**Background**

We mould construction kits that children build by hand. The range lacks a motor-driven space explorer: a six-wheeled, remote-controlled rover with a face and a claw that picks things up. It is for children of eight and over, who build it at home and reuse the pieces with our other kits. We mould, make tools, print, assemble and pack in-house. We also buy from the usual trade suppliers of motors, electronics, metal parts, wire, springs, fasteners, film and packaging. It sells as a middle-priced toy, so cost matters, but it must work reliably.

**Goals**

- Drive at 0.1 to 0.2 m/s on indoor floors and climb a 1 in 10 ramp.
- Cross a gentle 10 mm hump lying across its path, with the driven wheels on the floor and the body clear.
- Turn within a radius of 0.5 m.
- Take an object of up to 30 g and 80 mm width from the floor, raise it at least 40 mm within 10 s, and hold it with no button pressed.

**Constraints**

- 30,000 kits a year.
- At most 500 mm long, 200 mm wide and 260 mm high in any position; at most 800 g with cells.
- Built without tools or glue, each joint closing under a 40 N push. Electrical units may come ready assembled.
- Must join our existing pieces: holes at 10 mm pitch, 7.6 mm bore, with mouths 8.4 mm wide and 0.6 mm deep.
- Obeys our existing infrared handset: four channels and three pairs of buttons, for drive, steering and claw.
- 6 V from AAA cells (IEC LR03). The cells must be reachable only with a tool, and the closure's screws must stay captive.
- A blocked motor or a reversed cell must do no harm.
- Toy safety to EN 71 and EN 62115.

## Design

**What the brief fixes**

I size for 0.8 kg. A 1 in 10 ramp then asks 0.8 × 9.81 × 0.1 = 0.8 N at the wheels, plus about 0.2 N for dry axles. Three pairs of buttons allow three motors, so one motor must both close the claw and raise it. The load must stay up with the power off.

**1. A frame that is itself a kit**

A single moulded tub would need fewer joints, but the child could neither build it nor reuse it. I use rods and frames, most of them 9.8 mm thick, on the 10 mm grid. Each side wall has two square frames, rails, a post and a taller rear frame. The walls close on a floor frame, the motor mounts and the receiver.

Most pins and pegs are 7.62 mm in the 7.6 mm holes. Two small crush ribs stand 0.1 mm over the bore across the pair and keep a loose fit tight. Most parts that turn in them are 7.35 mm, which leaves 0.25 mm of play.

**2. Six wheels on an uneven floor**

With six fixed axles, a hump under the middle wheels can lift the driven ones. So the middle and rear wheels on each side share a bogie, which swings on one acetal peg. The middle wheel can rise about 27 mm above the line through the front and rear wheels.

A motor on each bogie would need an extra motor and leads that flex at the pivot. Instead, one motor sits in the receiver with its output on the pivot line, so the gears stay in mesh as the bogies swing. Gears of 20, 20 and 40 teeth give 2:1 to each rear wheel.

- Speed: 270°/s on a 66 mm wheel is 0.155 m/s. Without the 2:1 it would be 0.31 m/s, which is too fast.
- Push: 0.041 N m × 2 × 0.9² / 0.033 m = 2.0 N.

The rear tyres are TPE, stretched about 2% onto their wheels so that they carry the drive. The other four are polypropylene.

**3. Steering at the wheels**

A front beam turning about its middle is simpler, but a wheel that catches something at mid-width then has a 69 mm lever on the steering. With king pins at the ends of a fixed beam the lever is 19 mm. A 60-tooth gear with face teeth meshes at a right angle with a 20-tooth pinion and moves a tie rod 20 mm off its centre. A rib on the gear meets the beam at 30° each way.

If both front wheels slid, they would ask about 4 N × 0.5 × 20 mm = 40 N mm. The motor gives 110 N mm continuously.

**4. An arm that keeps the claw's slope**

On one rigid arm, 30 g at 200 mm asks 59 N mm. A parallelogram of upper arm and link, both 60 mm long, carries the forearm without tilting it, and the same load then asks 18 N mm. The upper arm rises from 6° to 70.5°, which lifts the claw by 60 × (sin 70.5° − sin 6°) = 50 mm.

**5. One motor that grips, then lifts**

A worm drives the first of four equal gears along the upper arm. The last gear turns a 12 mm crank, which works the fingers through a push rod and slider. Two friction pins in the link hold the arm still, so the claw closes first. When the squeeze outweighs the pins and the arm's weight, the arm rises.

- Lift: the pins take about 2 × 70 N mm and the loaded arm about 60 N mm. With gear losses I estimate 0.30 N m at the start. The drive gives 0.23 N m continuously and 0.41 N m at its current limit, so a full lift starts above the continuous rating, for a few seconds only.
- Grip: an estimated 60 N mm at the crank gives 5 N in the push rod. Half of that, × 10/65, is 0.38 N a jaw before friction, and I estimate 0.21 N after it.
- Hold: the worm's lead angle is atan(1/20) = 2.9°, well below the 11° friction angle at 0.2. A spur train could run back.

**6. One gear motor, used three times**

Stages of 8:20, 8:30 and 8:32 give 37.5:1, or 90 rpm at the output from 3,375 rpm. One set of tools therefore serves drive, steering and arm. The case is polycarbonate, the gears acetal and nylon, and a stainless hexagon shaft joins the two output sockets.

**7. Power and wiring**

Four AAA cells lie under the receiver. Ribs keep the flat end of a reversed cell off its contact, and a MOSFET blocks a reversed pack. The motor bridges limit current to 0.27 A (steering 0.22 A) and shut off after a second near stall. While the drive motor draws less than 0.08 A, the controller is to pulse it: on for 80% of the time, short-circuited for the rest. This isn't in the model yet; it is meant to hold the speed down on a smooth floor. Under more load the motor gets full power, so the ramp and the shut-off near stall lose nothing. A five-position switch gives off and four channels.

The child plugs in two leads, for steering and arm. Drive motor and cells use keyed plugs inside the receiver. No wire enters the arm or the mast.

**8. A face on a mast**

An 80 mm tube carries a two-shell head with die-cut eyes. The head can be turned by hand on the tube. Two stacked 20 mm cubes are a loose stand for the front end of one bogie.

**Making**

- *Frames, rods, wheels, receiver housing:* injection moulded in ABS. At this volume the tools pay, and repeated pieces share them. Rods part at half thickness with 1° of draft; slides form the end holes.
- *Pins, axles, most gears:* moulded in acetal, which runs dry in ABS. Cross axles part along two arms. Gears are gated away from the meshing tooth flanks.
- *Worm:* moulded in nylon, with a slide at each end.
- *Contacts:* stamped from phosphor bronze and nickel plated. Their springs are coiled and soldered on.
- *Bought:* motors, cells, switch, sockets and plugs, screws, inserts and gear pins.

**Assembly and service**

1. The factory builds the gear motors and the receiver: board, inner plugs, gear motor, cell bay, cells, cover.
2. The child pins the steering to the floor frame, then adds post, worm and motor mounts.
3. The arm and claw go onto the post.
4. The right wall, the receiver and the left wall follow.
5. Bogies, wheels, mast, head and the two plugs finish it.

Two captive screws open the cell cover. Wheels pull off by hand.

**Check against the brief**

- Speed: 0.155 m/s at the usual load. The flat asks only about 0.2 N of the 2.0 N push, and the motor's free speed of 5,000 rpm would give 0.23 m/s, or 0.245 m/s on fresh cells at 6.4 V. As modelled, the 0.2 m/s limit is therefore missed. Pulsed at 80%, that is 0.245 × 0.8 = 0.196 m/s, just inside it; the controller must get this pulsing, then be tested.
- Ramp: 2.0 N against 1.0 N. Tyre grip is to be tested.
- Hump: met by geometry if it lies across the full width, with 11.4 mm under the cover screws on the flat, only 1.4 mm to spare. The arm must be raised first, since the lowered claw hangs about 2 mm off the floor. The climb itself is to be tested. A bump under one front wheel can still lift a corner, because the front beam is fixed.
- Turning: 194 / tan 30° = 336 mm by geometry. The rear wheels have no differential and will scrub, so this is to be tested.
- Object on the floor: 80 mm fits, with about 100 mm between the open fingertip studs, and the shut tips come to about 2 mm off the floor. The grip at 80 mm is to be tested.
- 30 g: missed at a friction of 0.6; to be tested. The jaws hold 2 × 0.21 × 0.8 = 0.34 N, or 34 g, at a friction of 0.8, but only 26 g at 0.6. A kit left standing will lose some grip as its pins relax. Before release the crank and fingers must make more squeeze of the same torque, at least 0.25 N a jaw with the pins relaxed, so that 30 g holds at 0.6 even then; stiffer friction pins would leave the motor too little for the lift. A shorter crank alone won't do, since with the claw open it brings the push rod down onto the forearm's rods: crank, push rod and fingers have to be worked out together. The model still has the present ones.
- Lift: height met at 50 mm. Time is 64.5° / 13.5°/s = 4.8 s at the usual load and an estimated 7 s fully loaded, to be tested.
- Hold without power: the worm can't run back, at 2.9° against 11°, and the friction pins keep the squeeze. For 30 g at a friction of 0.6 that squeeze is too small until raised as above.
- Size: met at about 426 × 180 × 231 mm of 500 × 200 × 260 mm, with the arm forward and the wheels at full lock.
- Mass: planned at 600 g. Adding up the pieces suggests 680 g, still under 800 g; to be weighed.
- Joints: no tools or glue at home; the eyes are stickers. About 30 N a peg by estimate, to be tested. Missed where one piece closes on several pegs at once, as the side walls do: two already ask 60 N, over the 40 N limit, so these pegs must fit more loosely. These fits need tools held to 0.01 mm.
- Interfaces: met, with 7.6 mm holes at 10 mm pitch and mouths 8.4 mm wide, 0.6 mm deep.
- Supply and cover: met, with 4 × 1.5 V = 6 V behind two screws, whose 2 mm threads are held by 1.8 mm holes.
- Handset: the receiver's board carries an infrared receiver under a dark red window; to be tested with our handset.
- Blocked motor, reversed cell: provided for, to be tested. Below 4.5 V a blocked arm motor draws less than 0.32 × 4.5/6 = 0.24 A, its shut-off, so that threshold must fall with the voltage.
- EN 71 and EN 62115: not shown, to be tested.
- Reliability: not shown; gears, worm and pins need an endurance run.
- Cost: not costed; pieces, tools and packing must be priced before release.

Two more points stay open. In reverse the claw opens before the arm sinks, so it drops its load instead of setting it down; the buyer must be asked whether that will do. The mast's holder sits on one pin and can slip if knocked; it needs a second.

design.py (build123d, millimetres) builds the pieces and their assembly, and ends with product, the parts list, where each made piece names the folder of its shop programs. Its other words: bodies: what moves as one, the first standing still; joins: how the copies of a body hold; joints: a tree, each at 0 in the pose drawn; stops: copies that meet at the end of a range; loops: pins that close a linkage; couples: gears, screws, belts and cables; rolls: how it runs on the floor; cables: drawn only; order: each copy with the way it comes from, and how far; show: about six seconds of the product at work; along: threaded on before the wire is fixed; yearly: how many are made in a year; spec: the ratings, loads, sizes and flows of such a product; drives: what moves each axis; tools: tool points with their payload. Part 1 of 3:

FILE: design.py
"""Six-wheeled infrared-controlled rover with a claw, pinned together from a moulded building kit."""
import math
from collections import defaultdict
from functools import cache

from build123d import *


# The building system
PITCH = 10
BAR, FLAT = 9.8, 4.8  # section of a rod, thickness of a flat rod
DRAFT, BOX_DRAFT = 1, 0.6
HOLE, MOUTH, MOUTH_DEPTH, LEAD_IN = 7.6, 8.4, 0.6, 0.3
SOCKET_DEPTH, FRAME_SOCKET, CORE_HOLE = 9, 7.2, 5.2
PRESS_D, RUN_D = 7.62, 7.35  # what grips in a hole (some 30 N to push home), and what turns in it; the tools hold these to 0.01
PEG, DEEP_PEG, LONG_PEG = 4.9, 8.8, 9.6  # halfway through a hole, to the floor of a blind one, right through
HOLE_LAND, LAND = 2, 2.9  # depth from which a pin hole grips; length of a peg's land
BARB = 0.05  # two short crush ribs on each pin stand this far over the bore, 0.1 across the pair, and keep a loose fit tight
STOUT_D = 7.65  # a peg that has no crush ribs and carries the receiver or a gear motor
POCKET_DEPTH = 4.2
FLANGE_D, FLANGE = 8.2, 1.4  # fills the mouths of two holes
ANCHOR, SHORT_ANCHOR, BUTTON_PIN, JOINT_PIN, SHAFT_PLUG = 14, 9.8, 14.7, 18.8, 19.4
BRAKE_D, BRAKE_RIB = 7.69, 3.2  # over the two ribs of a friction pin, and their width
BUTTON_D, BUTTON = 9.6, 0.8
CRANK_HOLE, CRANK_TIP = 4, 8.2
ARM_W, SLOT_W, BORE_D = 2, 1.94, 7.28  # arm of a cross axle, and the cross bore that grips it
COLLAR, COLLAR_AT, GRIP_FROM = 2, 10, 3  # a blind cross bore grips from this depth to its floor
LOCK_D, LOCK = 11, 4.8
WASHER_D, WASHER = 12, 2
PLATE = 1.6  # of a two-to-one converter
SLIDE_PEG, SLIDE_STEP, GUIDE_DEPTH = 18, 2.6, 19
TUBE_WALL, MAST_TUBE = 1.2, 80
DRIVE_AXLE, DRIVE_STUB = 35.5, 5.8  # its length, and what lies beyond its shoulder
PIVOT_D, PIVOT_PEG = 7.48, 10.4  # the journal of a bogie

# Rods: z is a hole through the thickness, y a cross hole, a dot no hole; then what stands at the two ends
RODS = {
    "3-hole wide rod": ("zzz", "round", "round"),
    "7-hole wide rod": ("zzzzzzz", "round", "round"),
    "3-hole rod": (".zz", "socket", "square"),
    "5-hole rod": ("zzzzz", "square", "square"),
    "11-hole rod": ("z" * 11, "square", "square"),
    "3-hole cross rod": (".z.", "socket", "socket"),
    "5-hole cross rod": (".z.z.", "socket", "socket"),
    "7-hole cross rod": (".yzzzy.", "socket", "socket"),
    "5-hole dual rod": ("zyzyz", "square", "square"),
    "Pegged dual rod": ("zyzyz", "peg", "peg"),
    "Finger rod": ("zyzy.", "peg", "seat"),  # the pegs of two fingers meet when the claw is wide open
    "Knuckle rod": ("zy.", "peg", "socket"),
    "Guide rod": ("..zz.", "guide", "socket"),
    "Post rod": (".z", "long peg", "peg"),
    "Right-angle converter": ("z", "peg", "square"),
}
END_PEG = {"peg": PEG, "long peg": LONG_PEG}
END_DEPTH = {"socket": SOCKET_DEPTH, "seat": PEG, "guide": GUIDE_DEPTH}
CURVE_BEND, CURVE_HOLES = 40, 4  # curved rod: degrees, and holes beyond the bend
DIAGONAL = [(0, 0), (9.8, 0), (9.8, -6), (34.4, -23.4), (26.8, -32.6), (26.8, -40), (17, -40), (17, -26), (0, -5)]  # outward, up
DIAGONAL_FOOT, DIAGONAL_DROP, DIAGONAL_PIN = 17, 40, (19.6, -20.6)
WRIST, WRIST_REAR, WRIST_FRONT = 30, 19.8, 30
TIP_LEG, TIP_INSIDE, TIP_BORE, FINGER_SPAN = 19, 9, 7.3, 25

# Open gears, module 1
SMALL, MEDIUM, LARGE = 20, 40, 60
TOOTH_PLAY, HUB_D, HUB = 0.13, 10.4, 4.4  # HUB: half the length
SMALL_DOME = [(0.2, 1), (1.8, 0.93), (3.2, 0.81), (4.4, 0.66)]  # height and scale of the teeth on the domed face
MEDIUM_DOME = [(-0.6, 1), (1.2, 0.955), (2.6, 0.89), (3.4, 0.82)]
CRANK_R = 12
CRANK_HOLES = [(CRANK_R, 0), (0, 10), (0, -10), (-8, 0)]
STEER_ARM, STEER_LOCK = 20, 30
LOCK_RIB = (8, 2.4, 8)  # length between its ends' centres, width at the top, height
WORM_D, WORM_FROM, WORM_TO, WORM_ENDS, WORM_GRIP = 20, -11, 11, (-14.8, 24.8), (-5, 5)

# Wheel
RIM_D, RIM_WALL, WHEEL_W = 52.6, 2.1, 20.6
GROOVE_R, GROOVE, BEAD = 25.6, (17.1, 19.7), 0.5  # takes the tyre's lip
NAVE_D, BLADES, BLADE, BLADE_LEAN, BLADE_H = 20.4, 5, 1.5, 42, 11
TYRE_R, TYRE_WALL, TYRE_W, TYRE_AT, RIDGES, NOTCHES, TYRE_RIBS = 33, 1.2, 17.2, 2.4, 16, 72, 10
TYRE_LINE = [(TYRE_R - 0.1, 2), (TYRE_R - 0.5, 2.2), (31.9, 9), (30.7, 16.2), (29.9, TYRE_W)]  # radius, height

# Head
HEAD_W, HEAD_H, HEAD_WALL, FACE, HEAD_BACK = 62, 32, 1.7, 12.5, 21
REBATE = 0.85  # the face's lip lies this far inside
CHIN_W, CHIN_DROP, PANEL_W = 18, 4, 22
EYE_D, EYE_SPAN, EYE_DROP, EYE_DEPTH, STICKER = 13.5, 29, 2.5, 2, 0.15
HEAD_FOOT, HEAD_SEAT = -20.4, 9.2  # middle of the foot below the head's middle, depth of the mast's socket

# Gear motor: z along the output from the front face, x towards the motor
CASE_X, CASE_W, CASE_L, CASE_WALL, CASE_R = (-14.9, 34.9), 27.2, 29.8, 1.2, 3
SEAM = CASE_L / 2
CASE_PEGS, SIDE_PEG_Z = (-10, 10, 30), 19
CASE_SCREWS = [(7, -9.6), (31, 9.6), (-11, 9.6)]
MOUNT_PEG = 7.8  # the middle rear peg carries the unit by itself
LEAD_NOTCH, NOTCH_W, NOTCH_H, WIRE, WIRE_PITCH = 30.8, 3.2, 2.8, 1, 1.2
MOTOR_X, MOTOR_D, MOTOR_L, MOTOR_SHAFT_D = 20, 24.4, 12.3, 2  # size 300 can
MOTOR_SHAFT_L, MOTOR_HOLES, MOTOR_THREAD, MOTOR_TAG_R = 8, 8.5, 3, 8.05  # two M2 holes at this radius, so deep
MOTOR_TURN, MOTOR_SCREW_L, MOTOR_PAD = 100, 18, 0.6
FINE, PINION_TEETH, WHEEL_TEETH, SHIFT = 0.5, 8, (20, 30, 32), 0.4  # three stages, 37.5:1
LEVELS = (15, 16.9, 18.9, 19.2, 21, 21.3)  # gear faces along z
GEAR_PIN_D, GEAR_PIN_L, GEAR_BORE, PIN_RIB = 1.5, 12, 1.58, 1.4
PINION_BORE = 1.98  # 1% of stretch on the shaft
OUT_D, OUT_BEARING, OUT_HEX, OUT_SHAFT = 10, 10.16, 3, (11, 23.8)
GATE_ROOM, THRUST_D = 0.6, 2.6  # room over a gear's gate marks; the nose that the first gear runs against, inside them
SCREW_D, SCREW_PILOT, SCREW_CLEAR, SCREW_BOSS = 2.2, 1.75, 2.5, 4.4

# Receiver, about the drive axis
BOX_X, BOX_W, BOX_Z, BOX_WALL, BOX_R = (-23.8, 29.9), 49.8, (-15.1, 46.5), 1.5, 2
BOX_PEGS, BOX_EAR, BOX_REAR_PEG = [(0, -10), (0, 10), (5, 30)], (5, 50), (20, 30)
BOARD_Z, BOARD_T, BOARD_X, BOARD_W, BOARD_NOTCH = 37.4, 1.6, (-21, 27.2), 44, (13.2, 14.4)
BOARD_SCREWS = [(-17, -18), (23.2, 18), (23.2, -18), (-17, 18)]
JACKS, JACK_D, JACK_H, BARREL_D = [(0, 7), (0, -7)], 8, 7.4, 3.5
SWITCH_AT, SWITCH_STEP, WINDOW_AT, WINDOW_D = (22, 0), 2, (-13, 0), 9
BAY_Z, BAY_FLOOR = -27.6, -16.6
BAY_SCREWS = [(x, -11.2) for x in (-14, 20)]  # in each side wall, ahead of the gear motor and behind it
CELL_D, CELL_L, CELL_PITCH, CELL_Z = 10.3, 44.3, 11.2, -21.9  # AAA, IEC LR03
STRIP, CONTACT_H, CONTACT_W, CONTACT_SEAT = 0.3, 9, 9.8, 0.5  # a contact stands on ribs, this far off the end wall
DIMPLE_D, DIMPLE = 2, 0.75
TONGUE_W, TONGUE_ROOT, LANCE_W, LANCE_SLIT, LANCE_L, LANCE_R, LANCE_BEND = 3.8, 2.4, 1.4, 0.4, 6.5, 0.9, 8.5
KEEPER_AT, KEEPER, KEEPER_H, PIP_GAP, SPRING_GAP = 0.9, 1.15, 7.5, 4.2, 6.2  # ribs in front of the contacts
SPRING_D, SPRING_WIRE, SPRING_COILS, SPRING_FREE = 5.5, 0.45, 3, 7.5  # 2.5 N on a cell of 43.3, 3.8 N on one of 44.5
COVER, COVER_HOLE, COVER_SCREW_L, NECK_D, INSERT_AT, INSERT_D, INSERT_L = 1.4, 1.8, 8, 1.45, 3.4, 3, 4
# Keyed sockets under the board, for the cells (JST XH) and the drive motor (JST PH): place, pitch, size, height with the plug in
INNER_SOCKETS = {"cells": ((20, -11.3), 2.5, (5.75, 7.4, 7), 9.8), "motor": ((-18, -9.5), 2, (4.5, 5.9, 6), 8)}
CUBE = 20

X, Y, Z = Vector(1, 0, 0), Vector(0, 1, 0), Vector(0, 0, 1)
UP, DOWN = (Align.CENTER, Align.CENTER, Align.MIN), (Align.CENTER, Align.CENTER, Align.MAX)
CUT = Mode.SUBTRACT


def at(x, y, z, along=X, up=Z):
    return Location(Plane((x, y, z), along, up))


def polar(radius, degrees):
    return Vector(radius * math.cos(math.radians(degrees)), radius * math.sin(math.radians(degrees)))


def bearing(v):
    return math.degrees(math.atan2(v.Y, v.X))


def meet(a, ra, b, rb, side=1):
    """The point ra from a and rb from b, to the left of the line from a to b (side 1) or to its right."""
    span = (b - a).length
    return a + polar(ra, bearing(b - a) + side * math.degrees(math.acos((ra**2 + span**2 - rb**2) / (2 * ra * span))))


def turned(*points):
    """The solid that an outline of (radius, height) sweeps about z."""
    with BuildPart() as solid:
        with BuildSketch(Plane.XZ):
            Polygon(*points, align=None)
        revolve(axis=Axis.Z)
    return solid.part


# ---------------------------------------------------------------- features of the building system


HOLE_MOUTH = [(MOUTH / 2 - 0.02, MOUTH_DEPTH), (HOLE / 2 + 0.08, MOUTH_DEPTH), (HOLE / 2 + 0.02, 1), (HOLE / 2, HOLE_LAND)]  # radius and depth


@cache
def socket(depth, reach=0.5):
    """A blind pin hole, from its counterbored mouth at z = 0 down to depth."""
    return turned((0, reach), (MOUTH / 2, reach), (MOUTH / 2, 0.1), *[(r, -z) for r, z in HOLE_MOUTH], (HOLE / 2, -depth), (0, -depth))


@cache
def pin_hole(thick=BAR):
    """A plain pin hole with a mouth in both faces."""
    line = HOLE_MOUTH if thick == BAR else HOLE_MOUTH[:2] + [(HOLE / 2, 1.1)]
    half = [(0, thick / 2 + 0.1), (MOUTH / 2, thick / 2 + 0.1), *[(r, thick / 2 - z) for r, z in line]]
    return turned(*[(r, -z) for r, z in half], *half[::-1])


@cache
def barbs(hole=HOLE):
    """Two opposite crush ribs for a tip at z = 0 that points up."""
    r = hole / 2
    with BuildPart() as pair:
        add(turned((r - 0.4, -0.95), (r - 0.02, -0.95), (r + BARB, -0.58), (r - 0.02, -0.28), (r - 0.4, -0.28)), rotation=(0, 0, 90))
        Box(2 * hole, 0.4 * hole, 2, mode=Mode.INTERSECT)
    return pair.part


def barbed(pin, up=None, down=None, hole=HOLE):
    """Adds crush ribs for a tip that goes in upward as far as z = up, and for one that goes in downward."""
    with BuildPart() as part:
        add(pin)
        with Locations(*[at(0, 0, z, up=way) for z, way in ((up, Z), (down, -Z)) if z is not None]):
            add(barbs(hole))
    return part.part


@cache
def peg(length=PEG, d=PRESS_D, root=0.3, taper=BOX_DRAFT, plain=False):
    """A hollow peg that stands on z = 0: a drafted root, then the land; a long one tapers from there to its tip."""
    r, bore, slope = d / 2, CORE_HOLE / 2, math.tan(math.radians(taper)) * (length > PEG)
    land = r + slope * LAND / 2
    tip = land - slope * (length - PEG + LAND)
    body = turned((0, -root), (r + 0.05, -root), (land, PEG - LEAD_IN - LAND), (tip, length - LEAD_IN), (tip - LEAD_IN, length), (bore, length), (peg_floor(length), 0), (0, 0))
    return body if plain or d != PRESS_D else barbed(body, PEG)


def peg_floor(length):
    return CORE_HOLE / 2 - length * math.tan(math.radians(1.5))


@cache
def cross(d, arm):
    with BuildSketch() as section:
        Rectangle(d + 1, arm)
        Rectangle(arm, d + 1)
        Circle(d / 2, mode=Mode.INTERSECT)
    return section.sketch


def cross_bore(low, high, blind=None, land=None):
    """The bore that grips a cross axle: a lead-in at each end but the blind one, and draft outside its land."""
    mouths = [at(0, 0, z - 0.1 * way, up=way * Z) for z, way in ((low, 1), (high, -1)) if z != blind]
    ends = [z if z == blind else z - 0.1 * way for z, way in ((low, 1), (high, -1))]
    land = land or ends
    ease = lambda z: 2 * max(land[0] - z, z - land[1], 0) * math.tan(math.radians(0.8))
    with BuildPart() as bore:
        with BuildSketch(Plane.XY.offset(land[0])):
            add(cross(BORE_D, SLOT_W))
        extrude(amount=land[1] - land[0])
        for end, edge in zip(ends, land):
            if end != edge:
                loft([Pos(0, 0, z) * cross(BORE_D + ease(z), SLOT_W + ease(z)) for z in (edge, end)], ruled=True)
        with Locations(*mouths):
            Cone(2.6, 1.2, 0.7, align=UP)
    return bore.part


def recess(outline, thick, depth):
    """A drafted recess of this outline in both faces of a rod."""
    with BuildPart() as cores:
        with BuildSketch(Plane.XY.offset(thick / 2)):
            add(outline)
        extrude(amount=-depth, taper=1.5)
        mirror(about=Plane.XY)
    return cores.part


@cache
def pocket_pair(thick):
    """The three-cornered pockets between two neighbouring holes."""
    with BuildSketch() as pair:
        Polygon((-1.6, 3.85), (0, 1.7), (1.6, 3.85), align=None)
        mirror(about=Plane.XZ)
    return recess(pair.sketch, thick, POCKET_DEPTH if thick == BAR else 1.6)


@cache
def coring(length, width, depth):
    return recess(Face.make_rect(length, width), BAR, depth)


def rod_places(pattern):
    return [(i - (len(pattern) - 1) / 2) * PITCH for i in range(len(pattern))]


def rod_faces(pattern):
    """The two end faces of a rod, with z pointing outward."""
    half = rod_places(pattern)[-1] + BAR / 2
    return at(-half, 0, 0, Y, -X), at(half, 0, 0, Y, X)


def end_hole(kind, reach=0.5):
    with BuildPart() as hole:
        add(socket(END_DEPTH[kind], reach))
        if kind == "seat":
            Cylinder(CORE_HOLE / 2, SOCKET_DEPTH, align=DOWN)
    return hole.part


def rod(pattern, first, last, thick=BAR):
    places = rod_places(pattern)
    length = places[-1] - places[0] + BAR
    pairs = list(zip(places, pattern, pattern[1:]))
    with BuildPart() as part:
        with BuildSketch():
            SlotOverall(length, BAR) if first == "round" else Rectangle(length, BAR)
        extrude(amount=thick / 2, both=True, taper=DRAFT)
        for face, kind in zip(rod_faces(pattern), (first, last)):
            with Locations(face):
                if kind in END_PEG:
                    add(peg(END_PEG[kind], taper=0))
                elif kind in END_DEPTH:
                    add(end_hole(kind), mode=CUT)
        with Locations(*[(x, 0, 0) for x, kind in zip(places, pattern) if kind == "z"]):
            add(pin_hole(thick), mode=CUT)
        if crossing := [at(x, 0, 0, up=Y) for x, kind in zip(places, pattern) if kind == "y"]:
            with Locations(*crossing):
                add(pin_hole(), mode=CUT)
        if webs := [(x + PITCH / 2, 0) for x, a, b in pairs if a + b == "zz"]:
            with Locations(*webs):
                add(pocket_pair(thick), mode=CUT)
        if slots := [(x + 4, 0) for x, a, b in pairs if a == "y"] + [(x + 6, 0) for x, a, b in pairs if b == "y"]:
            with Locations(*slots):  # beside each cross hole
                add(coring(1.6, 7, 1.2), mode=CUT)
        if pattern.startswith(".z."):  # flutes along a cross rod
            with Locations((0, -3.3), (0, 3.3)):
                add(coring(length - 2.4, 1.2, 0.6), mode=CUT)
        if pattern == ".z.z.":
            with Locations((0, 0, -BAR / 2)):
                Cone(3.7, 3.5, BAR - 1.6, align=UP, mode=CUT)
        if pattern == ".z":  # coring in the blank half of the post
            with Locations(at(places[0], 0, 1), at(places[0], 0, -1, up=-Z)):
                Cone(3.5, 3.7, BAR / 2 - 1, align=UP, mode=CUT)
    return part.part


def frame_corners(cells, end_holes=2):
    """The faces that carry a frame's two pegs, and those with its end holes."""
    half = (cells - 1) * PITCH / 2 + BAR / 2
    return [at(-half, y, 0, Y, -X) for y in (-2 * PITCH, 2 * PITCH)], [at(half, y, 0, Y, X) for y in (-2 * PITCH, 2 * PITCH)[:end_holes]]


def frame(cells, end_holes=2):
    xs, ys = rod_places("z" * cells), rod_places("zzzzz")
    holes = [(x, y) for x in xs for y in ys if x in (xs[0], xs[-1]) or y in (ys[0], ys[-1])]
    webs = [Pos(x + PITCH / 2, y) for x in xs[:-1] for y in (ys[0], ys[-1])] + [Pos(x, y + PITCH / 2) * Rot(0, 0, 90) for x in (xs[0], xs[-1]) for y in ys[:-1]]
    pegs, sockets = frame_corners(cells, end_holes)
    blind = [(xs[-1], y) for y in (ys[0], ys[-1])[:end_holes]]
    with BuildPart() as part:
        with BuildSketch():
            Rectangle(2 * xs[-1] + BAR, 2 * ys[-1] + BAR)
        extrude(amount=BAR / 2, both=True, taper=DRAFT)
        with BuildSketch():
            Rectangle(2 * xs[-1] - BAR, 2 * ys[-1] - BAR)
        extrude(amount=BAR / 2, both=True, taper=-DRAFT, mode=CUT)
        with Locations(*pegs):
            add(peg())
        with Locations(*[place for place in holes if place not in blind]):
            add(pin_hole(), mode=CUT)
        with Locations(*sockets):
            add(socket(FRAME_SOCKET), mode=CUT)
        with Locations(*webs):
            add(pocket_pair(BAR), mode=CUT)
    return part.part


# ---------------------------------------------------------------- frames, rods and connectors


def make_square_frame():
    return frame(5)


def make_floor_frame():
    return frame(5, end_holes=1)


def make_short_frame():
    return frame(10)


def make_flat_rod():
    return rod(*RODS["7-hole wide rod"], thick=FLAT)


def make_wide_rod_3():
    return rod(*RODS["3-hole wide rod"])


def make_wide_rod_7():
    return rod(*RODS["7-hole wide rod"])


def make_rod_3():
    return rod(*RODS["3-hole rod"])


def make_rod_5():
    return rod(*RODS["5-hole rod"])


def make_rod_11():
    return rod(*RODS["11-hole rod"])


def make_cross_rod_3():
    return rod(*RODS["3-hole cross rod"])


def make_cross_rod_5():
    return rod(*RODS["5-hole cross rod"])


def make_cross_rod_7():
    return rod(*RODS["7-hole cross rod"])


def make_dual_rod():
    return rod(*RODS["5-hole dual rod"])


def make_pegged_dual_rod():
    return rod(*RODS["Pegged dual rod"])


def make_finger_rod():
    return rod(*RODS["Finger rod"])


def make_knuckle_rod():
    return rod(*RODS["Knuckle rod"])


def make_guide_rod():
    return rod(*RODS["Guide rod"])


def make_post_rod():
    return rod(*RODS["Post rod"])


def make_right_angle_converter():
    return rod(*RODS["Right-angle converter"])


def make_curved_rod():
    leg = [polar(i * PITCH, 180 + CURVE_BEND) for i in range(1, CURVE_HOLES + 1)]
    with BuildPart() as part:
        for end in (Vector(PITCH, 0), leg[-1]):
            with BuildSketch():
                SlotCenterPoint(end / 2, end, BAR)
            extrude(amount=BAR / 2, both=True, taper=DRAFT)
        with Locations((PITCH, 0), (0, 0), *leg):
            add(pin_hole(), mode=CUT)
        with Locations(Pos(PITCH / 2, 0), *[Pos(p - leg[0] / 2) * Rot(0, 0, CURVE_BEND) for p in leg]):
            add(pocket_pair(BAR), mode=CUT)
    return part.part


CORNER_PEGS = [at(-BAR / 2, 0, 0, Y, -X), at(0, -BAR / 2, 0, X, -Y)]


def make_corner_converter():
    """An upright hole with two pegs at a right angle."""
    with BuildPart() as part:
        with BuildSketch() as outline:
            Rectangle(BAR, BAR)
            fillet(outline.vertices().sort_by(Axis((0, 0, 0), (1, 1, 0)))[-1], BAR / 2)
        extrude(amount=BAR / 2, both=True, taper=DRAFT)
        with Locations(*CORNER_PEGS):
            add(peg())
        add(pin_hole(), mode=CUT)
    return part.part


CONVERTER_PEGS = [at(-PITCH / 2, 0, PLATE / 2), at(PITCH / 2, 0, PLATE / 2), at(0, 0, -PLATE / 2, up=-Z)]


def converter(*pegs):
    """A plate with two pegs one pitch apart on top and one between them below."""
    with BuildPart() as part:
        with BuildSketch():
            SlotOverall(PITCH + BAR, BAR)
        extrude(amount=PLATE / 2, both=True, taper=4)
        for place, size in zip(CONVERTER_PEGS, pegs):
            with Locations(place):
                add(peg(*size))
    return part.part


def make_two_to_one_converter():
    return converter((PEG, PRESS_D), (PEG, PRESS_D), (PEG, PRESS_D))


def make_wrist_converter():
    """Its pegs are long, to bear the claw's moment in the guide rod and the block"""
    return converter(*[(DEEP_PEG, PRESS_D)] * 3)


def make_pivot_converter():
    """Its single peg goes right through the bogie's rod, which swings on it alone"""
    return converter((PEG, PRESS_D), (BAR, PRESS_D), (PIVOT_PEG, PIVOT_D))


def make_slide_converter():
    """Its longer peg runs in the guide rod, the other stands on a step and grips the slider"""
    with BuildPart() as part:
        add(converter((SLIDE_PEG, RUN_D + 0.05)))
        with Locations(CONVERTER_PEGS[1]):
            Cone(BAR / 2 - 0.3, BAR / 2 - 0.45, SLIDE_STEP, align=UP)
            with Locations((0, 0, SLIDE_STEP)):
                add(peg(DEEP_PEG))
                Cone(peg_floor(DEEP_PEG + SLIDE_STEP), peg_floor(DEEP_PEG), SLIDE_STEP, align=DOWN, mode=CUT)
    return part.part


DIAGONAL_HOLES = [at(BAR / 2, 0, 0, Y, X), at(DIAGONAL_FOOT + BAR / 2, -DIAGONAL_DROP, 0, Y, X)]


def make_diagonal_connector():
    with BuildPart() as part:
        with BuildSketch() as outline:
            Polygon(*DIAGONAL[::-1], align=None)
            fillet(outline.vertices().sort_by(Axis.X)[-1], 0.8)  # knee
        extrude(amount=BAR / 2)
        draft(part.faces().filter_by(Plane.XY, reverse=True), Plane.XY, DRAFT)
        mirror(about=Plane.XY)
        with Locations(*DIAGONAL_HOLES):
            Cylinder(BAR / 2 - 0.08, BAR - 0.14)
        with BuildSketch(Plane.XY.offset(0.8)):
            Polygon((1.8, -5.2), (18.3, -25.6), (18.3, -34.8), (25.5, -34.8), (25.5, -32.2), (32.5, -23.7), (8.5, -6.7), (8.5, -5.2), align=None)
        hollow = extrude(amount=BAR / 2, mode=Mode.PRIVATE).solid()
        hollow = hollow.draft(hollow.faces().filter_by(Plane.XY, reverse=True), Plane.XY.offset(0.8), -DRAFT)
        add([hollow, hollow.mirror(Plane.XY)], mode=CUT)
        with BuildSketch():
            with Locations(DIAGONAL_PIN):
                Circle(BAR / 2 + 0.2)
        extrude(amount=BAR / 2, both=True, taper=DRAFT)
        with Locations(*DIAGONAL_HOLES):
            add(pin_hole(), mode=CUT)
        with Locations(DIAGONAL_PIN):
            add(pin_hole(), mode=CUT)
    return part.part


WRIST_SOCKETS = [at(0, y, 0, Y, -X) for y in (-PITCH / 2, PITCH / 2)]
WRIST_PIVOT = WRIST - BAR / 2


def make_trapezoid_block():
    with BuildPart() as part:
        with BuildSketch():
            Polygon((0, -WRIST_REAR / 2), (WRIST, -WRIST_FRONT / 2), (WRIST, WRIST_FRONT / 2), (0, WRIST_REAR / 2), align=None)
        extrude(amount=BAR / 2, both=True, taper=DRAFT)
        with Locations((15.2, -PITCH / 2), (15.2, PITCH / 2), (WRIST_PIVOT, 0)):
            add(pin_hole(), mode=CUT)
        with Locations(*WRIST_SOCKETS):
            add(socket(SOCKET_DEPTH), mode=CUT)
        with Locations((5.6, -PITCH / 2), (5.6, PITCH / 2)):
            Cylinder(1.5, 2 * BAR, mode=CUT)  # windows on the pegs
        with Locations((WRIST_PIVOT, -PITCH), (WRIST_PIVOT, PITCH)):
            add(cross_bore(-BAR / 2, BAR / 2, land=(-LAND, LAND)), mode=CUT)
        with Locations((10.4, 0), (21, -5.3), (21, 5.3), (19, -10.4), (19, 10.4)):
            add(recess(Face(Wire.make_circle(1.1)), BAR, POCKET_DEPTH), mode=CUT)
    return part.part


TIP_SOCKET = at(0, 0, 0, Y, -X)


def tip_seat(reach=0.5):
    return turned((0, reach), (TIP_BORE / 2 + LEAD_IN, reach), (TIP_BORE / 2 + LEAD_IN, 0), (TIP_BORE / 2, -MOUTH_DEPTH), (TIP_BORE / 2, -PEG), (0, -PEG))


def make_flat_triangle():
    """Fingertip, of the soft tyres' TPE: it is stretched onto its tube along x, and the peg points along z to the other finger."""
    heel, middle = TIP_INSIDE - TIP_LEG, TIP_LEG / 2
    with BuildPart() as part:
        with BuildSketch(Plane.XY.offset(TIP_INSIDE)):
            with Locations((middle, 0)):
                Rectangle(TIP_LEG, BAR)
        extrude(amount=-TIP_LEG, taper=DRAFT)
        split(bisect_by=Plane((0.5, 0, heel), z_dir=(-1, 0, 1)))
        with BuildSketch(Plane.XZ):
            Polygon((1.2, TIP_INSIDE), (1.2, 6.1), (TIP_LEG - 4.2, 6.1), (TIP_LEG - 1.3, TIP_INSIDE), align=None)
        extrude(amount=BAR / 2 - 1.1, both=True, mode=CUT)
        with Locations((middle, 0, TIP_INSIDE)):
            Cone(4.1, 4, 3, align=DOWN)
            add(peg(plain=True))
            Cone(peg_floor(PEG + 6), peg_floor(PEG), 6, align=DOWN, mode=CUT)
        with Locations(TIP_SOCKET):
            add(tip_seat(), mode=CUT)
    return part.part


KNUCKLE_PEG = at(-BAR / 2, 0, 0, Y, -X)
KNUCKLE_HOLES = [at(0, BAR / 2, 0, X, Y), at(STEER_ARM, BAR / 2, 0, X, Y)]


def make_steering_knuckle():
    """King pin along y at the origin, steering arm along x, the wheel's axle along z one pitch lower."""
    with BuildPart() as part:
        with BuildSketch():
            with Locations((STEER_ARM / 2, 0)):
                Rectangle(STEER_ARM + BAR, BAR)
        extrude(amount=BAR / 2, both=True, taper=DRAFT)
        with BuildSketch():
            SlotCenterPoint((0, -PITCH / 2), (0, -PITCH), BAR)
        extrude(amount=BAR / 2, both=True, taper=DRAFT)
        with Locations(KNUCKLE_PEG):
            add(peg())
        with Locations((0, -PITCH), (PITCH, 0)):
            add(pin_hole(), mode=CUT)
        with Locations(*KNUCKLE_HOLES):
            add(socket(SOCKET_DEPTH), mode=CUT)
    return part.part


FOREARM_SLOPE = 31  # the link keeps it
ARM_LOW = 6  # rise of the upper arm on its rest, with the fingertips just off the floor
LINK_AT = 20  # from elbow and shoulder, along the forearm
LINK_PIVOT = polar(LINK_AT, 180 + FOREARM_SLOPE)
BRACKET_Z = (BAR / 2 + 0.2, 12.5, 14.9, 24.9)  # inner face of the block, middle of the stay, outer face, end of the sleeve
BRACKET_SEAT, SEAT_H, STAY_W = at(-2 * PITCH, -1.5 * PITCH, 0, X, -Y), 5.3, 4.2


def make_link_bracket():
    """Seen from the left, about the shoulder: it sits on the post's peg, and its sleeve on the shoulder axle keeps it from twisting.
    It carries the link's pin and the lug on which the lowered arm rests."""
    inner, middle, outer, end = BRACKET_Z
    half, seat, slope = BAR / 2 + 0.3, BRACKET_SEAT.position, math.tan(math.radians(ARM_LOW))
    rest = lambda x: (x, -x * slope - BAR / 2 / math.cos(math.radians(ARM_LOW)))
    front, rear, top = LINK_PIVOT.X - half, LINK_PIVOT.X + half, LINK_PIVOT.Y + half
    with BuildSketch(Plane.XY.offset(middle)) as block:
        Polygon((front, seat.Y), (rear, seat.Y), (rear, top), (front + 3, top), rest(front + 3), rest(front), align=None)
    with BuildSketch(Plane.XY.offset(middle)) as saddle:  # low, to clear the first idler
        with Locations((seat.X, seat.Y + SEAT_H / 2 + 0.05)):
            Rectangle(2 * half + 0.6, SEAT_H + 0.1)
    with BuildSketch(Plane.XY.offset(middle)) as stay:
        foot = Vector(rear - 1.5, top - STAY_W / 2 - 0.5)
        SlotCenterPoint(foot / 2, foot, STAY_W)
    with BuildSketch(Plane.XY.offset(middle)) as sleeve:
        Circle(LOCK_D / 2)
    with BuildPart() as part:
        for outline, low, high in ((block, inner, outer), (saddle, -half, outer - 0.4), (stay, 2 * middle - outer, outer), (sleeve, 2 * middle - outer, end)):
            for z in (low, high):
                extrude(outline.sketch, z - middle, taper=DRAFT if outline is sleeve else BOX_DRAFT)
        r, low = HOLE / 2, 2 * middle - outer
        with Locations((LINK_PIVOT.X, LINK_PIVOT.Y, outer)):
            add(turned((0, 0), (MOUTH / 2, 0), (MOUTH / 2 - 0.02, -MOUTH_DEPTH), (r + 0.07, -MOUTH_DEPTH), (r, LAND - SOCKET_DEPTH), (r, -SOCKET_DEPTH), (0, -SOCKET_DEPTH)), mode=CUT)
        with Locations(BRACKET_SEAT):
            add(seat_hole(), mode=CUT)
        add(turned((0, low), (r + LEAD_IN, low), (r, low + LEAD_IN), (r, middle), (r + 0.15, end - LEAD_IN), (r + 0.15 + LEAD_IN, end), (0, end)), mode=CUT)
    return part.part


def seat_hole(reach=0.5):
    r = HOLE / 2
    return turned((0, reach), (r + LEAD_IN, reach), (r + LEAD_IN, 0), (r, -MOUTH_DEPTH), (r, -SEAT_H - 0.2), (0, -SEAT_H - 0.2))


# ---------------------------------------------------------------- pins, axles and tubes


def anchor(length):
    half = [(CORE_HOLE / 2, length / 2), (PRESS_D / 2 - LEAD_IN, length / 2), (PRESS_D / 2, length / 2 - LEAD_IN), (PRESS_D / 2, FLANGE / 2), (FLANGE_D / 2, FLANGE / 2)]
    return barbed(turned(*[(r, -z) for r, z in half], *half[::-1]), PEG, -PEG)


def make_anchor_pin():
    return anchor(ANCHOR)


def make_short_anchor_pin():
    return anchor(SHORT_ANCHOR)


def make_button_pin():
    """Its head bears on z = 0."""
    bore, shank = CORE_HOLE / 2, PRESS_D / 2
    body = turned((bore, -BUTTON_PIN), (shank - LEAD_IN, -BUTTON_PIN), (shank, LEAD_IN - BUTTON_PIN), (shank, 0), (BUTTON_D / 2, 0), (BUTTON_D / 2, BUTTON - 0.3), (BUTTON_D / 2 - 0.3, BUTTON), (bore + 0.3, BUTTON), (bore, BUTTON - 0.3))
    return barbed(body, down=-BUTTON_PIN)


LIP = 0.5  # a head that lies in a hole's mouth, flush with z = 0
JOINT_SLIT = (1, 3)


def pivot_pin():
    """Turns in the rod under its head and grips in the next."""
    bore, step = CORE_HOLE / 2, -BAR - 0.2
    body = turned((bore, -JOINT_PIN), (PRESS_D / 2 - LEAD_IN, -JOINT_PIN), (PRESS_D / 2, LEAD_IN - JOINT_PIN), (PRESS_D / 2, step - 0.6), (RUN_D / 2, step), (RUN_D / 2, -LIP), (FLANGE_D / 2, -LIP), (FLANGE_D / 2, 0), (bore, 0))
    return barbed(body, down=-BAR - PEG)


def make_joint_pin():
    with BuildPart() as part:
        add(pivot_pin())
        Box(JOINT_SLIT[0], FLANGE_D + 1, JOINT_SLIT[1], align=DOWN, mode=CUT)
    return part.part


def make_friction_pin():
    """A joint pin with two broad ribs, which the hole presses oval: it turns stiffly, at about 70 N mm"""
    root, crest = RUN_D / 2 - 0.4, BRAKE_D / 2
    with BuildPart() as ribs:
        add(turned((root, 0.2 - BAR), (crest - 0.2, 0.2 - BAR), (crest, 1 - BAR), (crest, -1), (crest - 0.2, -LIP - 0.1), (root, -LIP - 0.1)))
        Box(BRAKE_RIB, 2 * BRAKE_D, 2 * BAR, mode=Mode.INTERSECT)
    with BuildPart() as part:
        add([pivot_pin(), ribs.part])
    return part.part


def make_shaft_pin():
    """Turns in a rod; its forked tip grips in a gear's crank hole and catches behind it."""
    tip, step = CRANK_HOLE / 2 + 0.015, -BAR - 0.3
    end = step - CRANK_TIP
    body = turned((0, end), (tip - LEAD_IN, end), (tip, end + LEAD_IN), (tip, step), (RUN_D / 2, step), (RUN_D / 2, -LIP), (FLANGE_D / 2, -LIP), (FLANGE_D / 2, 0), (2.2, 0), (2.05, step + 1.4), (0, step + 1.4))
    with BuildPart() as part:
        add(barbed(body, down=end, hole=CRANK_HOLE))
        with Locations((0, 0, end)):
            Box(1.1, 2 * CRANK_HOLE, CRANK_TIP / 2, align=UP, mode=CUT)
    return part.part


def cross_shank(low, high):
    with BuildPart() as shank:
        with BuildSketch(Plane.XY.offset(low)):
            add(cross(RUN_D, ARM_W))
        extrude(amount=high - low)
        add(turned((0, low), (RUN_D / 2 - 0.5, low), (RUN_D / 2 + 0.5, low + 1), (RUN_D / 2 + 0.5, high - 1), (RUN_D / 2 - 0.5, high), (0, high)), mode=Mode.INTERSECT)
    return shank.part


def make_shaft_plug():
    """A headed axle for a gear; in the upper arm it runs in both rods."""
    with BuildPart() as part:
        add(cross_shank(-SHAFT_PLUG, 0))
        Cylinder(RUN_D / 2, 2, align=DOWN)
        Cylinder(FLANGE_D / 2, LIP, align=DOWN)
    return part.part


def axle(length, collar):
    with BuildPart() as part:
        add(cross_shank(0, length))
        if collar:
            with Locations((0, 0, COLLAR_AT)):
                Cylinder(MOUTH / 2 + 0.2, COLLAR, align=UP)
    return part.part


def make_axle_30():
    return axle(30, True)


def make_axle_35():
    return axle(35, True)


def make_axle_70():
    return axle(70, False)


def make_drive_axle():
    """Its shoulder, which passes the holes, stops on the gear motor's output."""
    with BuildPart() as part:
        add(cross_shank(0, DRIVE_AXLE))
        with Locations((0, 0, DRIVE_STUB)):
            Cylinder(RUN_D / 2, COLLAR, align=UP)
    return part.part


def make_axle_lock():
    with BuildPart() as part:
        with BuildSketch():
            Circle(LOCK_D / 2)
        extrude(amount=LOCK / 2, both=True, taper=2)
        add(cross_bore(-LOCK / 2, LOCK / 2), mode=CUT)
    return part.part


def make_washer():
    with BuildPart() as part:
        Cylinder(WASHER_D / 2, WASHER, align=UP)
        add(cross_bore(0, WASHER), mode=CUT)
    return part.part


def tube(length):
    outer, inner = PRESS_D / 2, PRESS_D / 2 - TUBE_WALL
    return turned((inner, 0), (outer - LEAD_IN, 0), (outer, LEAD_IN), (outer, length - LEAD_IN), (outer - LEAD_IN, length), (inner, length), (inner - 0.012 * length / 2, length / 2))


def make_tube_20():
    return barbed(tube(20), 20, 0)


def make_tube_30():
    """Ties a lower finger to the upper one."""
    inset = (30 - FINGER_SPAN) / 2
    return barbed(tube(30), 30 - inset, inset)


def make_mast_tube():
    inset = SOCKET_DEPTH - PEG
    return barbed(tube(MAST_TUBE), MAST_TUBE - inset, inset)


# ---------------------------------------------------------------- gears


@cache
def teeth(module, count, shift=0.0, play=TOOTH_PLAY):
    """The outline of a 20 degree involute gear with a tooth on +x."""
    pressure, pitch_r = math.radians(20), module * count / 2
    base, root, tip = pitch_r * math.cos(pressure), pitch_r - module * (1.25 - shift), pitch_r + module * (1 + shift / 2 if shift > 0 else 1 + shift)
    foot = max(base, root)

    def half(r):
        roll = math.acos(min(1, base / r))
        return math.degrees((math.pi / 2 + 2 * shift * math.tan(pressure) - play / module) / count + math.tan(pressure) - pressure - math.tan(roll) + roll)

    flank, step = (foot, 0.6 * foot + 0.4 * tip, tip), 360 / count
    tooth = [Edge.make_three_point_arc(*[polar(r, side * half(r)) for r in flank]) for side in (-1, 1)]
    tooth += [Edge.make_line(polar(tip, -half(tip)), polar(tip, half(tip))), Edge.make_line(polar(root, half(foot)), polar(root, step - half(foot)))]
    if foot > root:
        tooth += [Edge.make_line(polar(root, side * half(foot)), polar(foot, side * half(foot))) for side in (-1, 1)]
    outline = Face(Wire([edge.rotate(Axis.Z, k * step) for k in range(count) for edge in tooth]))
    return outline if outline.normal_at().Z > 0 else -outline


def domed(count, back, dome):
    """Spur teeth that run on over one face, so that they mesh side by side or at a right angle."""
    outline = teeth(1, count)
    with BuildPart() as blank:
        loft([Pos(0, 0, z) * outline.scale(f) for z, f in [(back, 1), *dome]], ruled=True)
    return blank.part


def make_small_gear():
    with BuildPart() as part:
        add(domed(SMALL, -3.4, SMALL_DOME))
        add(turned((0, -HUB), (7.5, -HUB), (7.4, 0), (6.9, 1.3), (0, 1.3)), mode=CUT)
        add(turned((0, -HUB), (4.9, -HUB), (5, 1.3), (0, 1.3)))
        with Locations((0, 0, HUB)):
            Cylinder(4.7, 1.8, align=DOWN, mode=CUT)  # takes an axle's collar
        add(cross_bore(-HUB, HUB - 1.8), mode=CUT)
    return part.part


def make_medium_gear():
    web = (0.2, 1.8)
    with BuildPart() as part:
        add(domed(MEDIUM, -HUB, MEDIUM_DOME))
        add(turned((0, -HUB), (17.3, -HUB), (17.1, -0.8), (16.4, web[0]), (0, web[0])), mode=CUT)
        add(turned((0, web[1]), (14.1, web[1]), (14.2, HUB), (0, HUB)), mode=CUT)
        add(turned((0, -HUB), (HUB_D / 2 - 0.1, -HUB), (HUB_D / 2, web[0]), (HUB_D / 2, web[1]), (HUB_D / 2 - 0.1, HUB), (0, HUB)))
        with Locations(*CRANK_HOLES):
            add(turned((0, -HUB), (3.1, -HUB), (3.2, web[0]), (3.1, web[1] + 1), (0, web[1] + 1)))
            Cylinder(CRANK_HOLE / 2, 4 * HUB, mode=CUT)
        add(cross_bore(-HUB, HUB), mode=CUT)
    return part.part


LARGE_Z = (-4.5, 4.7)  # about the plane on which the pinion rolls


def make_large_gear():
    pitch_r, apex, inner = LARGE / 2, SMALL / 2, 23.5
    (length, width, height), lock = LOCK_RIB, polar(1, STEER_LOCK)
    cone = lambda r, height: apex - r / pitch_r * (apex - height)  # the face teeth taper to the pinion's axis
    gap = lambda height: math.pi / 4 + TOOTH_PLAY / 2 + height * math.tan(math.radians(20))
    with BuildPart() as groove:
        for r in (inner - 0.5, pitch_r + 2):
            with BuildSketch(Plane.YZ.offset(r)):
                Polygon(*[(side * gap(h) * r / pitch_r, cone(r, h)) for side, h in ((-1, -1.3), (1, -1.3), (1, 1.3), (-1, 1.3))], align=None)
        loft(ruled=True)
    with BuildPart() as part:
        extrude(Pos(0, 0, LARGE_Z[0]) * teeth(1, LARGE), 9)
        add(turned((26.4, LARGE_Z[0]), (32, LARGE_Z[0]), (32, -1), (pitch_r, 0.95), (inner + 1, cone(inner + 1, 0.95)), (inner, 2), (22.2, 2), (22, 0), (0, 0), (0, -1.6), (26.2, -1.6)), mode=Mode.INTERSECT)
        with PolarLocations(0, LARGE, start_angle=180 / LARGE):
            add(groove.part, mode=CUT)
        add(turned((0, LARGE_Z[0]), (HUB_D / 2 - 0.1, LARGE_Z[0]), (HUB_D / 2, -1), (HUB_D / 2 - 0.1, LARGE_Z[1]), (0, LARGE_Z[1])))
        with Locations((STEER_ARM - 1, 0), (1 - STEER_ARM, 0)):
            Cone(4.3, 4.2, 2.2, align=UP)
        with Locations((STEER_ARM, 0)):
            add(turned((0, -2.4), (3.2, -2.4), (3.3, -1), (3.2, LARGE_Z[1]), (0, LARGE_Z[1])))  # carries the tie rod
            Cylinder(CRANK_HOLE / 2, 12, mode=CUT)
        with Locations((1 - STEER_ARM, 0, 0.4)):
            Cone(2.8, 3.2, 1.8, align=UP, mode=CUT)
        with BuildSketch(Plane.XY.offset(height)):  # meets the axle beam at full lock
            with Locations((((BAR + width) / 2 + lock.Y * length / 2) / lock.X, 0)):
                SlotCenterToCenter(length, width, rotation=90)
        extrude(amount=-height - 0.2, taper=-DRAFT)
        add(cross_bore(*LARGE_Z), mode=CUT)
    return part.part


WORM_CORES = [turned((5.1, side * (WORM_TO + 1)), (5.3, side), (6.9, side), (7.1, side * (WORM_TO + 1))) for side in (-1, 1)]


def make_worm():
    """One right-hand start; a groove lies on +x at z = 0."""
    root, tip, slope = WORM_D / 2 - 1.25, WORM_D / 2 + 1, math.tan(math.radians(20))
    half = lambda r: math.pi / 4 + (r - WORM_D / 2) * slope
    with BuildPart() as groove:
        with BuildSketch(Plane.XZ):
            Polygon((root, -half(root)), (tip + 0.2, -half(tip + 0.2)), (tip + 0.2, half(tip + 0.2)), (root, half(root)), align=None)
        sweep(path=Edge.make_helix(math.pi, math.pi, WORM_D / 2), is_frenet=True)
    with BuildPart() as part:
        with Locations((0, 0, WORM_FROM)):
            Cylinder(tip, WORM_TO - WORM_FROM, rotation=(0, 0, 90), align=UP)
        chamfer(part.edges().filter_by(GeomType.CIRCLE), tip - root + 0.2)
        for turn in range(-4, 4):
            with Locations((0, 0, turn * math.pi)):
                add(groove.part, mode=CUT)
        add(WORM_CORES, mode=CUT)
        with Locations((0, 0, WORM_ENDS[0])):
            Cylinder(5, WORM_ENDS[1] - WORM_ENDS[0], align=UP)
        add(cross_bore(*WORM_ENDS, land=WORM_GRIP), mode=CUT)
    return part.part


# ---------------------------------------------------------------- wheel and tyre

WHEEL_SEAT = 10.6  # depth of the cross bore
BLADE_Z = 1 + BLADE_H / 2


def blade_outline():
    """A blade seen along its radius."""
    lean, half = BLADE_H / 2 * math.tan(math.radians(BLADE_LEAN)), BLADE / 2 / math.cos(math.radians(BLADE_LEAN))
    low, high = BLADE_Z - BLADE_H / 2, BLADE_Z + BLADE_H / 2
    return [(lean - half, low), (lean + half, low), (half - lean, high), (-half - lean, high)]


def make_wheel():
    rim, bore, nave = RIM_D / 2, RIM_D / 2 - RIM_WALL, NAVE_D / 2
    with BuildPart() as blade:
        with BuildSketch(Plane.YZ.offset(4)):
            Polygon(*blade_outline(), align=None)
        extrude(amount=rim)
        Cylinder(bore + 0.6, WHEEL_W, align=UP, mode=Mode.INTERSECT)
    with BuildPart() as part:
        groove = [(GROOVE_R + BEAD, GROOVE[0] - 0.15), (GROOVE_R, GROOVE[0]), (GROOVE_R, GROOVE[1]), (rim, GROOVE[1] + 0.15)]
        add(turned((bore + 0.075, 0), (GROOVE_R - 0.2, 0), (GROOVE_R, 0.5), *groove, (rim, WHEEL_W - 0.2), (rim - 0.2, WHEEL_W), (bore + 0.16, WHEEL_W), (bore, BLADE_Z)))
        with BuildSketch(Plane.XZ):
            with BuildLine():
                Polyline((5, WHEEL_W), (0, WHEEL_W), (0, 0), (5, 0), (5, 0.6), (nave - 0.15, 0.6), (nave, BLADE_Z), (nave - 0.15, BLADE_Z + BLADE_H / 2))
                ThreePointArc((nave - 0.15, BLADE_Z + BLADE_H / 2), (8.3, 16.7), (5, WHEEL_W))
            make_face()
        revolve(axis=Axis.Z)
        with PolarLocations(0, BLADES):
            add(blade.part)
        add(turned((4.95, -0.1), (nave - 1.3, -0.1), (nave - 1.5, 12), (7, 16.1), (5.3, 16.1)), mode=CUT)
        with Locations((0, 0, WHEEL_W)):
            Cone(HOLE / 2 - 0.2, HOLE / 2, WHEEL_W - WHEEL_SEAT - 1.2, align=DOWN, mode=CUT)
        add(cross_bore(0, WHEEL_SEAT, WHEEL_SEAT, (GRIP_FROM, WHEEL_SEAT)), mode=CUT)
    return part.part


TYRE_GRIP = TYRE_W - 2.4  # from here outward it grips the rim


def sections(rows):
    """A loft through trapezoids: height, inner and outer radius, and the half width at each."""
    with BuildPart() as solid:
        for z, inner, outer, foot, crest in rows:
            with BuildSketch(Plane.XY.offset(z)):
                Polygon((inner, -foot), (outer, -crest), (outer, crest), (inner, foot), align=None)
        loft(ruled=True)
    return solid.part


def tyre(seat):
    """Its lip, of this inner radius, snaps into the wheel's groove."""
    bead = GROOVE_R + BEAD
    with BuildPart() as part:
        add(turned((TYRE_R, 0), *TYRE_LINE, (seat + 0.3, TYRE_W), (seat, TYRE_W - 0.3), (seat, TYRE_GRIP), (seat + TYRE_WALL, TYRE_GRIP), (seat + TYRE_WALL + 0.1, TYRE_W - TYRE_WALL), (30.2 - TYRE_WALL, TYRE_W - TYRE_WALL), (31 - TYRE_WALL, TYRE_GRIP), (31.9 - TYRE_WALL, 9), (TYRE_R - TYRE_WALL - 0.4, 0)))
        rib = sections([(1, bead + 0.3, 32.1, 0.45, 0.45), (TYRE_W - 1, bead + 0.05, 30.1, 0.62, 0.62)])  # stands on the rim
        ridge = sections([(3, 31.6, 32.3, 1.2, 0.45), (16, 30.1, 31.7, 1.5, 0.3), (TYRE_W - 0.1, 29.2, 29.9, 0.8, 0.25)])  # across the tread
        with PolarLocations(0, TYRE_RIBS):
            add(rib)
        with PolarLocations(0, RIDGES):
            add(ridge)
        with PolarLocations(TYRE_R + 0.1, NOTCHES, start_angle=180 / NOTCHES):
            Box(0.9, 1, 2.4, align=UP, mode=CUT)
    return part.part


def make_hard_tyre():
    return tyre(GROOVE_R - 0.03)


def make_soft_tyre():
    """Stretched 2.3% onto its wheel, so that it carries the drive."""
    return tyre(GROOVE_R - 0.6)

# ---------------------------------------------------------------- head: z runs forward from the seam, y up

EYES = [(-EYE_SPAN / 2, -EYE_DROP), (EYE_SPAN / 2, -EYE_DROP)]
HEAD_SOCKETS = [at(0, HEAD_FOOT - BAR / 2, -BAR / 2, X, -Y), at(-14.9, HEAD_FOOT, -BAR / 2, Y, -X), at(14.9, HEAD_FOOT, -BAR / 2, Y, X)]


def head_body(rows):
    """A loft through stadium sections: z, and how far each lies inside the seam's outline."""
    with BuildPart() as solid:
        for z, inset in rows:
            with BuildSketch(Plane.XY.offset(z)):
                SlotOverall(HEAD_W - 2 * inset, HEAD_H - 2 * inset)
        loft(ruled=True)
    return solid.part


def chin(inset, low, high):
    with BuildPart() as solid:
        for z, inside in ((low, inset), (high, inset + 0.4)):
            with BuildSketch(Plane.XY.offset(z)) as outline:
                bottom, half = inside - HEAD_H / 2 - CHIN_DROP, CHIN_W / 2 - inside
                Polygon((-half, 5 - HEAD_H / 2), (2.5 - half, bottom), (half - 2.5, bottom), (half, 5 - HEAD_H / 2), align=None)
                fillet(outline.vertices().group_by(Axis.Y)[0], 4 - inside)
        loft(ruled=True)
    return solid.part


def make_face_shell():
    floor = FACE - EYE_DEPTH
    post = floor - 1.6
    with BuildPart() as part:
        add(head_body([(0, 0.3), (FACE - 5, 0.5), (FACE - 3.4, 0.9), (FACE - 0.5, 3), (FACE, 4.2)]))
        add(chin(0, 0, FACE - 0.6))
        with BuildSketch(Plane.XY.offset(FACE + 0.8)):  # snout
            Polygon((0, -8), (-6, -HEAD_H / 2 - 1), (6, -HEAD_H / 2 - 1), align=None)
        extrude(amount=-2, taper=-10)
        add(head_body([(0, HEAD_WALL), (FACE - 5.3, HEAD_WALL + 0.15), (FACE - HEAD_WALL, 4.4)]), mode=CUT)
        with Locations(*EYES):
            add(turned((0, post), (EYE_D / 2 + 1.2, post), (EYE_D / 2 + 3.4, FACE - 1), (0, FACE - 1)))
            add(turned((0, floor), (EYE_D / 2 + 0.3, floor), (EYE_D / 2 + 2.4, FACE), (EYE_D / 2 + 3.4, FACE + 1), (0, FACE + 1)), mode=CUT)
        with Locations(*[at(x, y, 0, up=-Z) for x, y in EYES]):  # a peg behind each eye holds the face
            Cone(4.35, 4.2, post, align=DOWN)
            add(peg())
            Cone(peg_floor(PEG + post), peg_floor(PEG), post, align=DOWN, mode=CUT)
        add(head_body([(-2.4, REBATE + 0.15), (0, REBATE + 0.05)]) - head_body([(-2.4, HEAD_WALL + 0.1), (0, HEAD_WALL)]))  # lip
        add(chin(HEAD_WALL - 0.3, -2.5, FACE - HEAD_WALL - 0.3), mode=CUT)
    return part.part


def make_back_shell():
    floor = HEAD_WALL - HEAD_BACK
    with BuildPart() as part:
        add(head_body([(-HEAD_BACK, 1.8), (1.2 - HEAD_BACK, 0.5), (0, 0)]))
        with BuildSketch():  # foot
            with Locations((0, HEAD_FOOT)):
                Rectangle(29.8, BAR)
        extrude(amount=-BAR, taper=DRAFT)
        add(head_body([(floor, HEAD_WALL + 0.7), (0, HEAD_WALL)]), mode=CUT)
        add(head_body([(-2.6, REBATE), (0, REBATE)]), mode=CUT)  # takes the face's lip
        with Locations(*EYES):  # take its pegs
            Cone(5.2, 4.95, -floor, align=DOWN)
            add(socket(PEG + 0.2), mode=CUT)
            Cone(HOLE / 2 - 0.3, HOLE / 2 - 0.05, -floor, align=DOWN, mode=CUT)
        with BuildPart(mode=CUT):  # sunk panel on top, with sloping sides
            for z, sunk in ((-3.6, 0.65), (-HEAD_BACK, 1.2)):
                with BuildSketch(Plane.XY.offset(z)):
                    with Locations((0, HEAD_H / 2 - sunk)):
                        Polygon((-PANEL_W / 2, 0), (PANEL_W / 2, 0), (PANEL_W / 2 + 2, 2), (-PANEL_W / 2 - 2, 2), align=None)
            loft(ruled=True)
        with Locations(*HEAD_SOCKETS):
            add(socket(HEAD_SEAT), mode=CUT)
    return part.part


def make_eye_sticker():
    with BuildPart() as part:
        Cylinder(EYE_D / 2, STICKER, align=UP)
    return part.part


# ---------------------------------------------------------------- gear motor

STAGES = [FINE * (PINION_TEETH + count) / 2 for count in WHEEL_TEETH]
SECOND_PIN = polar(STAGES[2], 22)
FIRST_PIN = meet(Vector(MOTOR_X, 0), STAGES[0], SECOND_PIN, STAGES[1])
SIDE_PEGS = [at(MOTOR_X, side * (CASE_W / 2 - 0.05), SIDE_PEG_Z, X, side * Y) for side in (-1, 1)]


def case_body(height, inset=0):
    """The outside of a case half (or with inset its inside), from the seam up or down by height."""
    with BuildPart() as solid:
        with BuildSketch(Plane.XY.offset(SEAM)):
            with Locations((sum(CASE_X) / 2, 0)):
                RectangleRounded(CASE_X[1] - CASE_X[0] - 2 * inset, CASE_W - 2 * inset, CASE_R - inset)
        extrude(amount=height, taper=BOX_DRAFT + 0.2)
        fillet(solid.faces().sort_by(Axis.Z)[-1 if height > 0 else 0].edges(), 0.4 if inset else 1.4)
    return solid.part


def make_case_front():
    with BuildPart() as part:
        add(case_body(-SEAM))
        add(case_body(CASE_WALL - SEAM, CASE_WALL), mode=CUT)
        with Locations((0, 0, CASE_WALL)):
            Cylinder(OUT_D / 2 + 1.3, 1.6, align=UP)
        for x, y in CASE_SCREWS:  # each boss runs into the walls beside it
            reach = Vector(math.copysign(4, x) if abs(x) > PITCH else 0, math.copysign(4, y))
            with BuildPart(mode=Mode.PRIVATE) as boss:
                with BuildSketch(Plane.XY.offset(SEAM)):
                    with Locations(Vector(x, y) + reach / 2):
                        RectangleRounded(SCREW_BOSS - 0.2 + abs(reach.X), SCREW_BOSS - 0.2 + abs(reach.Y), 2)
                extrude(amount=1 - SEAM, taper=-0.8)
                add(case_body(-SEAM, CASE_WALL / 2), mode=Mode.INTERSECT)
            add(boss.part)
        with Locations(*CASE_SCREWS):
            add(turned((0, SEAM), (1.7, SEAM), (1.65, SEAM + 0.8), (0, SEAM + 0.8)))
            add(turned((0, SEAM - 9), (SCREW_PILOT / 2 - 0.06, SEAM - 9), (SCREW_PILOT / 2 + 0.06, SEAM + 0.8), (0, SEAM + 0.8)), mode=CUT)
            Cone(1.5, 1.3, 4.4, align=UP, mode=CUT)
        with Locations(*[at(x, 0, 0, up=-Z) for x in CASE_PEGS]):
            add(peg(plain=True))
        Cylinder(OUT_BEARING / 2, 2 * (CASE_WALL + 1.6), mode=CUT)
        with Locations((LEAD_NOTCH, -CASE_W / 2, SEAM)):
            Box(NOTCH_W, 2 * CASE_WALL + 0.6, NOTCH_H, align=DOWN, mode=CUT)
    return part.part


SCREW_SEAT, MOTOR_SEAT = SEAM + 2, CASE_L + MOTOR_PAD
MOTOR_SCREWS = [Vector(MOTOR_X, 0) + polar(side * MOTOR_HOLES, MOTOR_TURN) for side in (-1, 1)]


def make_case_rear():
    inner = CASE_L - CASE_WALL
    with BuildPart() as part:
        add(case_body(CASE_L - SEAM))
        add(case_body(inner - SEAM, CASE_WALL), mode=CUT)
        with Locations(*CASE_SCREWS):
            add(turned((0, SEAM), (3.2, SEAM), (3.45, inner + 0.1), (0, inner + 0.1)))
            add(turned((0, SEAM), (1.75, SEAM), (1.75, SEAM + 0.9), (SCREW_CLEAR / 2, SEAM + 0.9), (SCREW_CLEAR / 2, SCREW_SEAT), (2.25, SCREW_SEAT), (2.47, CASE_L), (0, CASE_L)), mode=CUT)
        with Locations(*MOTOR_SCREWS):  # the motor is screwed to these posts
            add(turned((0, SEAM), (2.15, SEAM), (2.35, CASE_L - 0.1), (2.3, MOTOR_SEAT), (0, MOTOR_SEAT)))
            add(turned((0, SEAM), (1.05, SEAM), (1.2, MOTOR_SEAT), (0, MOTOR_SEAT)), mode=CUT)
        with Locations(FIRST_PIN, SECOND_PIN):
            add(turned((0, LEVELS[5]), (2, LEVELS[5]), (2.25, inner + 0.1), (0, inner + 0.1)))
        wall = CASE_W / 2 - CASE_WALL
        for a, b in ((Vector(FIRST_PIN.X, -wall), FIRST_PIN), (FIRST_PIN, SECOND_PIN), (SECOND_PIN, Vector(SECOND_PIN.X, wall))):  # ribs tie the pins' bosses to the walls
            with BuildSketch(Plane.XY.offset(inner + 0.1)):
                with Locations((a + b) / 2):
                    Rectangle((b - a).length + 0.4, PIN_RIB, rotation=bearing(b - a))
            extrude(amount=LEVELS[5] + 0.3 - inner, taper=BOX_DRAFT)
        with Locations(FIRST_PIN + Z * (LEVELS[5] - 0.1)):
            add(turned((THRUST_D / 2, 0), (THRUST_D, 0), (THRUST_D, GATE_ROOM), (THRUST_D / 2, GATE_ROOM)), mode=CUT)
        with Locations(FIRST_PIN, SECOND_PIN):  # each pin is pressed in over the whole boss, and the motor shuts it in
            bore, floor = GEAR_PIN_D / 2 - 0.005, LEVELS[0] + GEAR_PIN_L + 0.05
            add(turned((0, LEVELS[5]), (bore + 0.2, LEVELS[5]), (bore, LEVELS[5] + 0.2), (bore, floor), (0, floor)), mode=CUT)
        with Locations((0, 0, inner)):
            Cylinder(OUT_D / 2 + 1.3, 1.6, align=DOWN)
        for x, size in zip(CASE_PEGS, ((PEG, PRESS_D), (MOUNT_PEG, STOUT_D), (PEG, PRESS_D))):
            with Locations((x, 0, CASE_L)):
                add(peg(*size, plain=True))
        with Locations(*SIDE_PEGS):
            add(peg(plain=True))
        with Locations((0, 0, CASE_L)):
            Cylinder(OUT_BEARING / 2, 2 * (CASE_WALL + 1.6), mode=CUT)
    return part.part


def fine_gear(count, low, high):
    with BuildPart() as gear:
        extrude(Pos(0, 0, low) * teeth(FINE, count, SHIFT if count == PINION_TEETH else -SHIFT, 0.05), high - low)
    return gear.part


def make_motor_pinion():
    with BuildPart() as part:
        add(fine_gear(PINION_TEETH, LEVELS[1], LEVELS[4]))
        Cylinder(PINION_BORE / 2, 2 * CASE_L, mode=CUT)
    return part.part
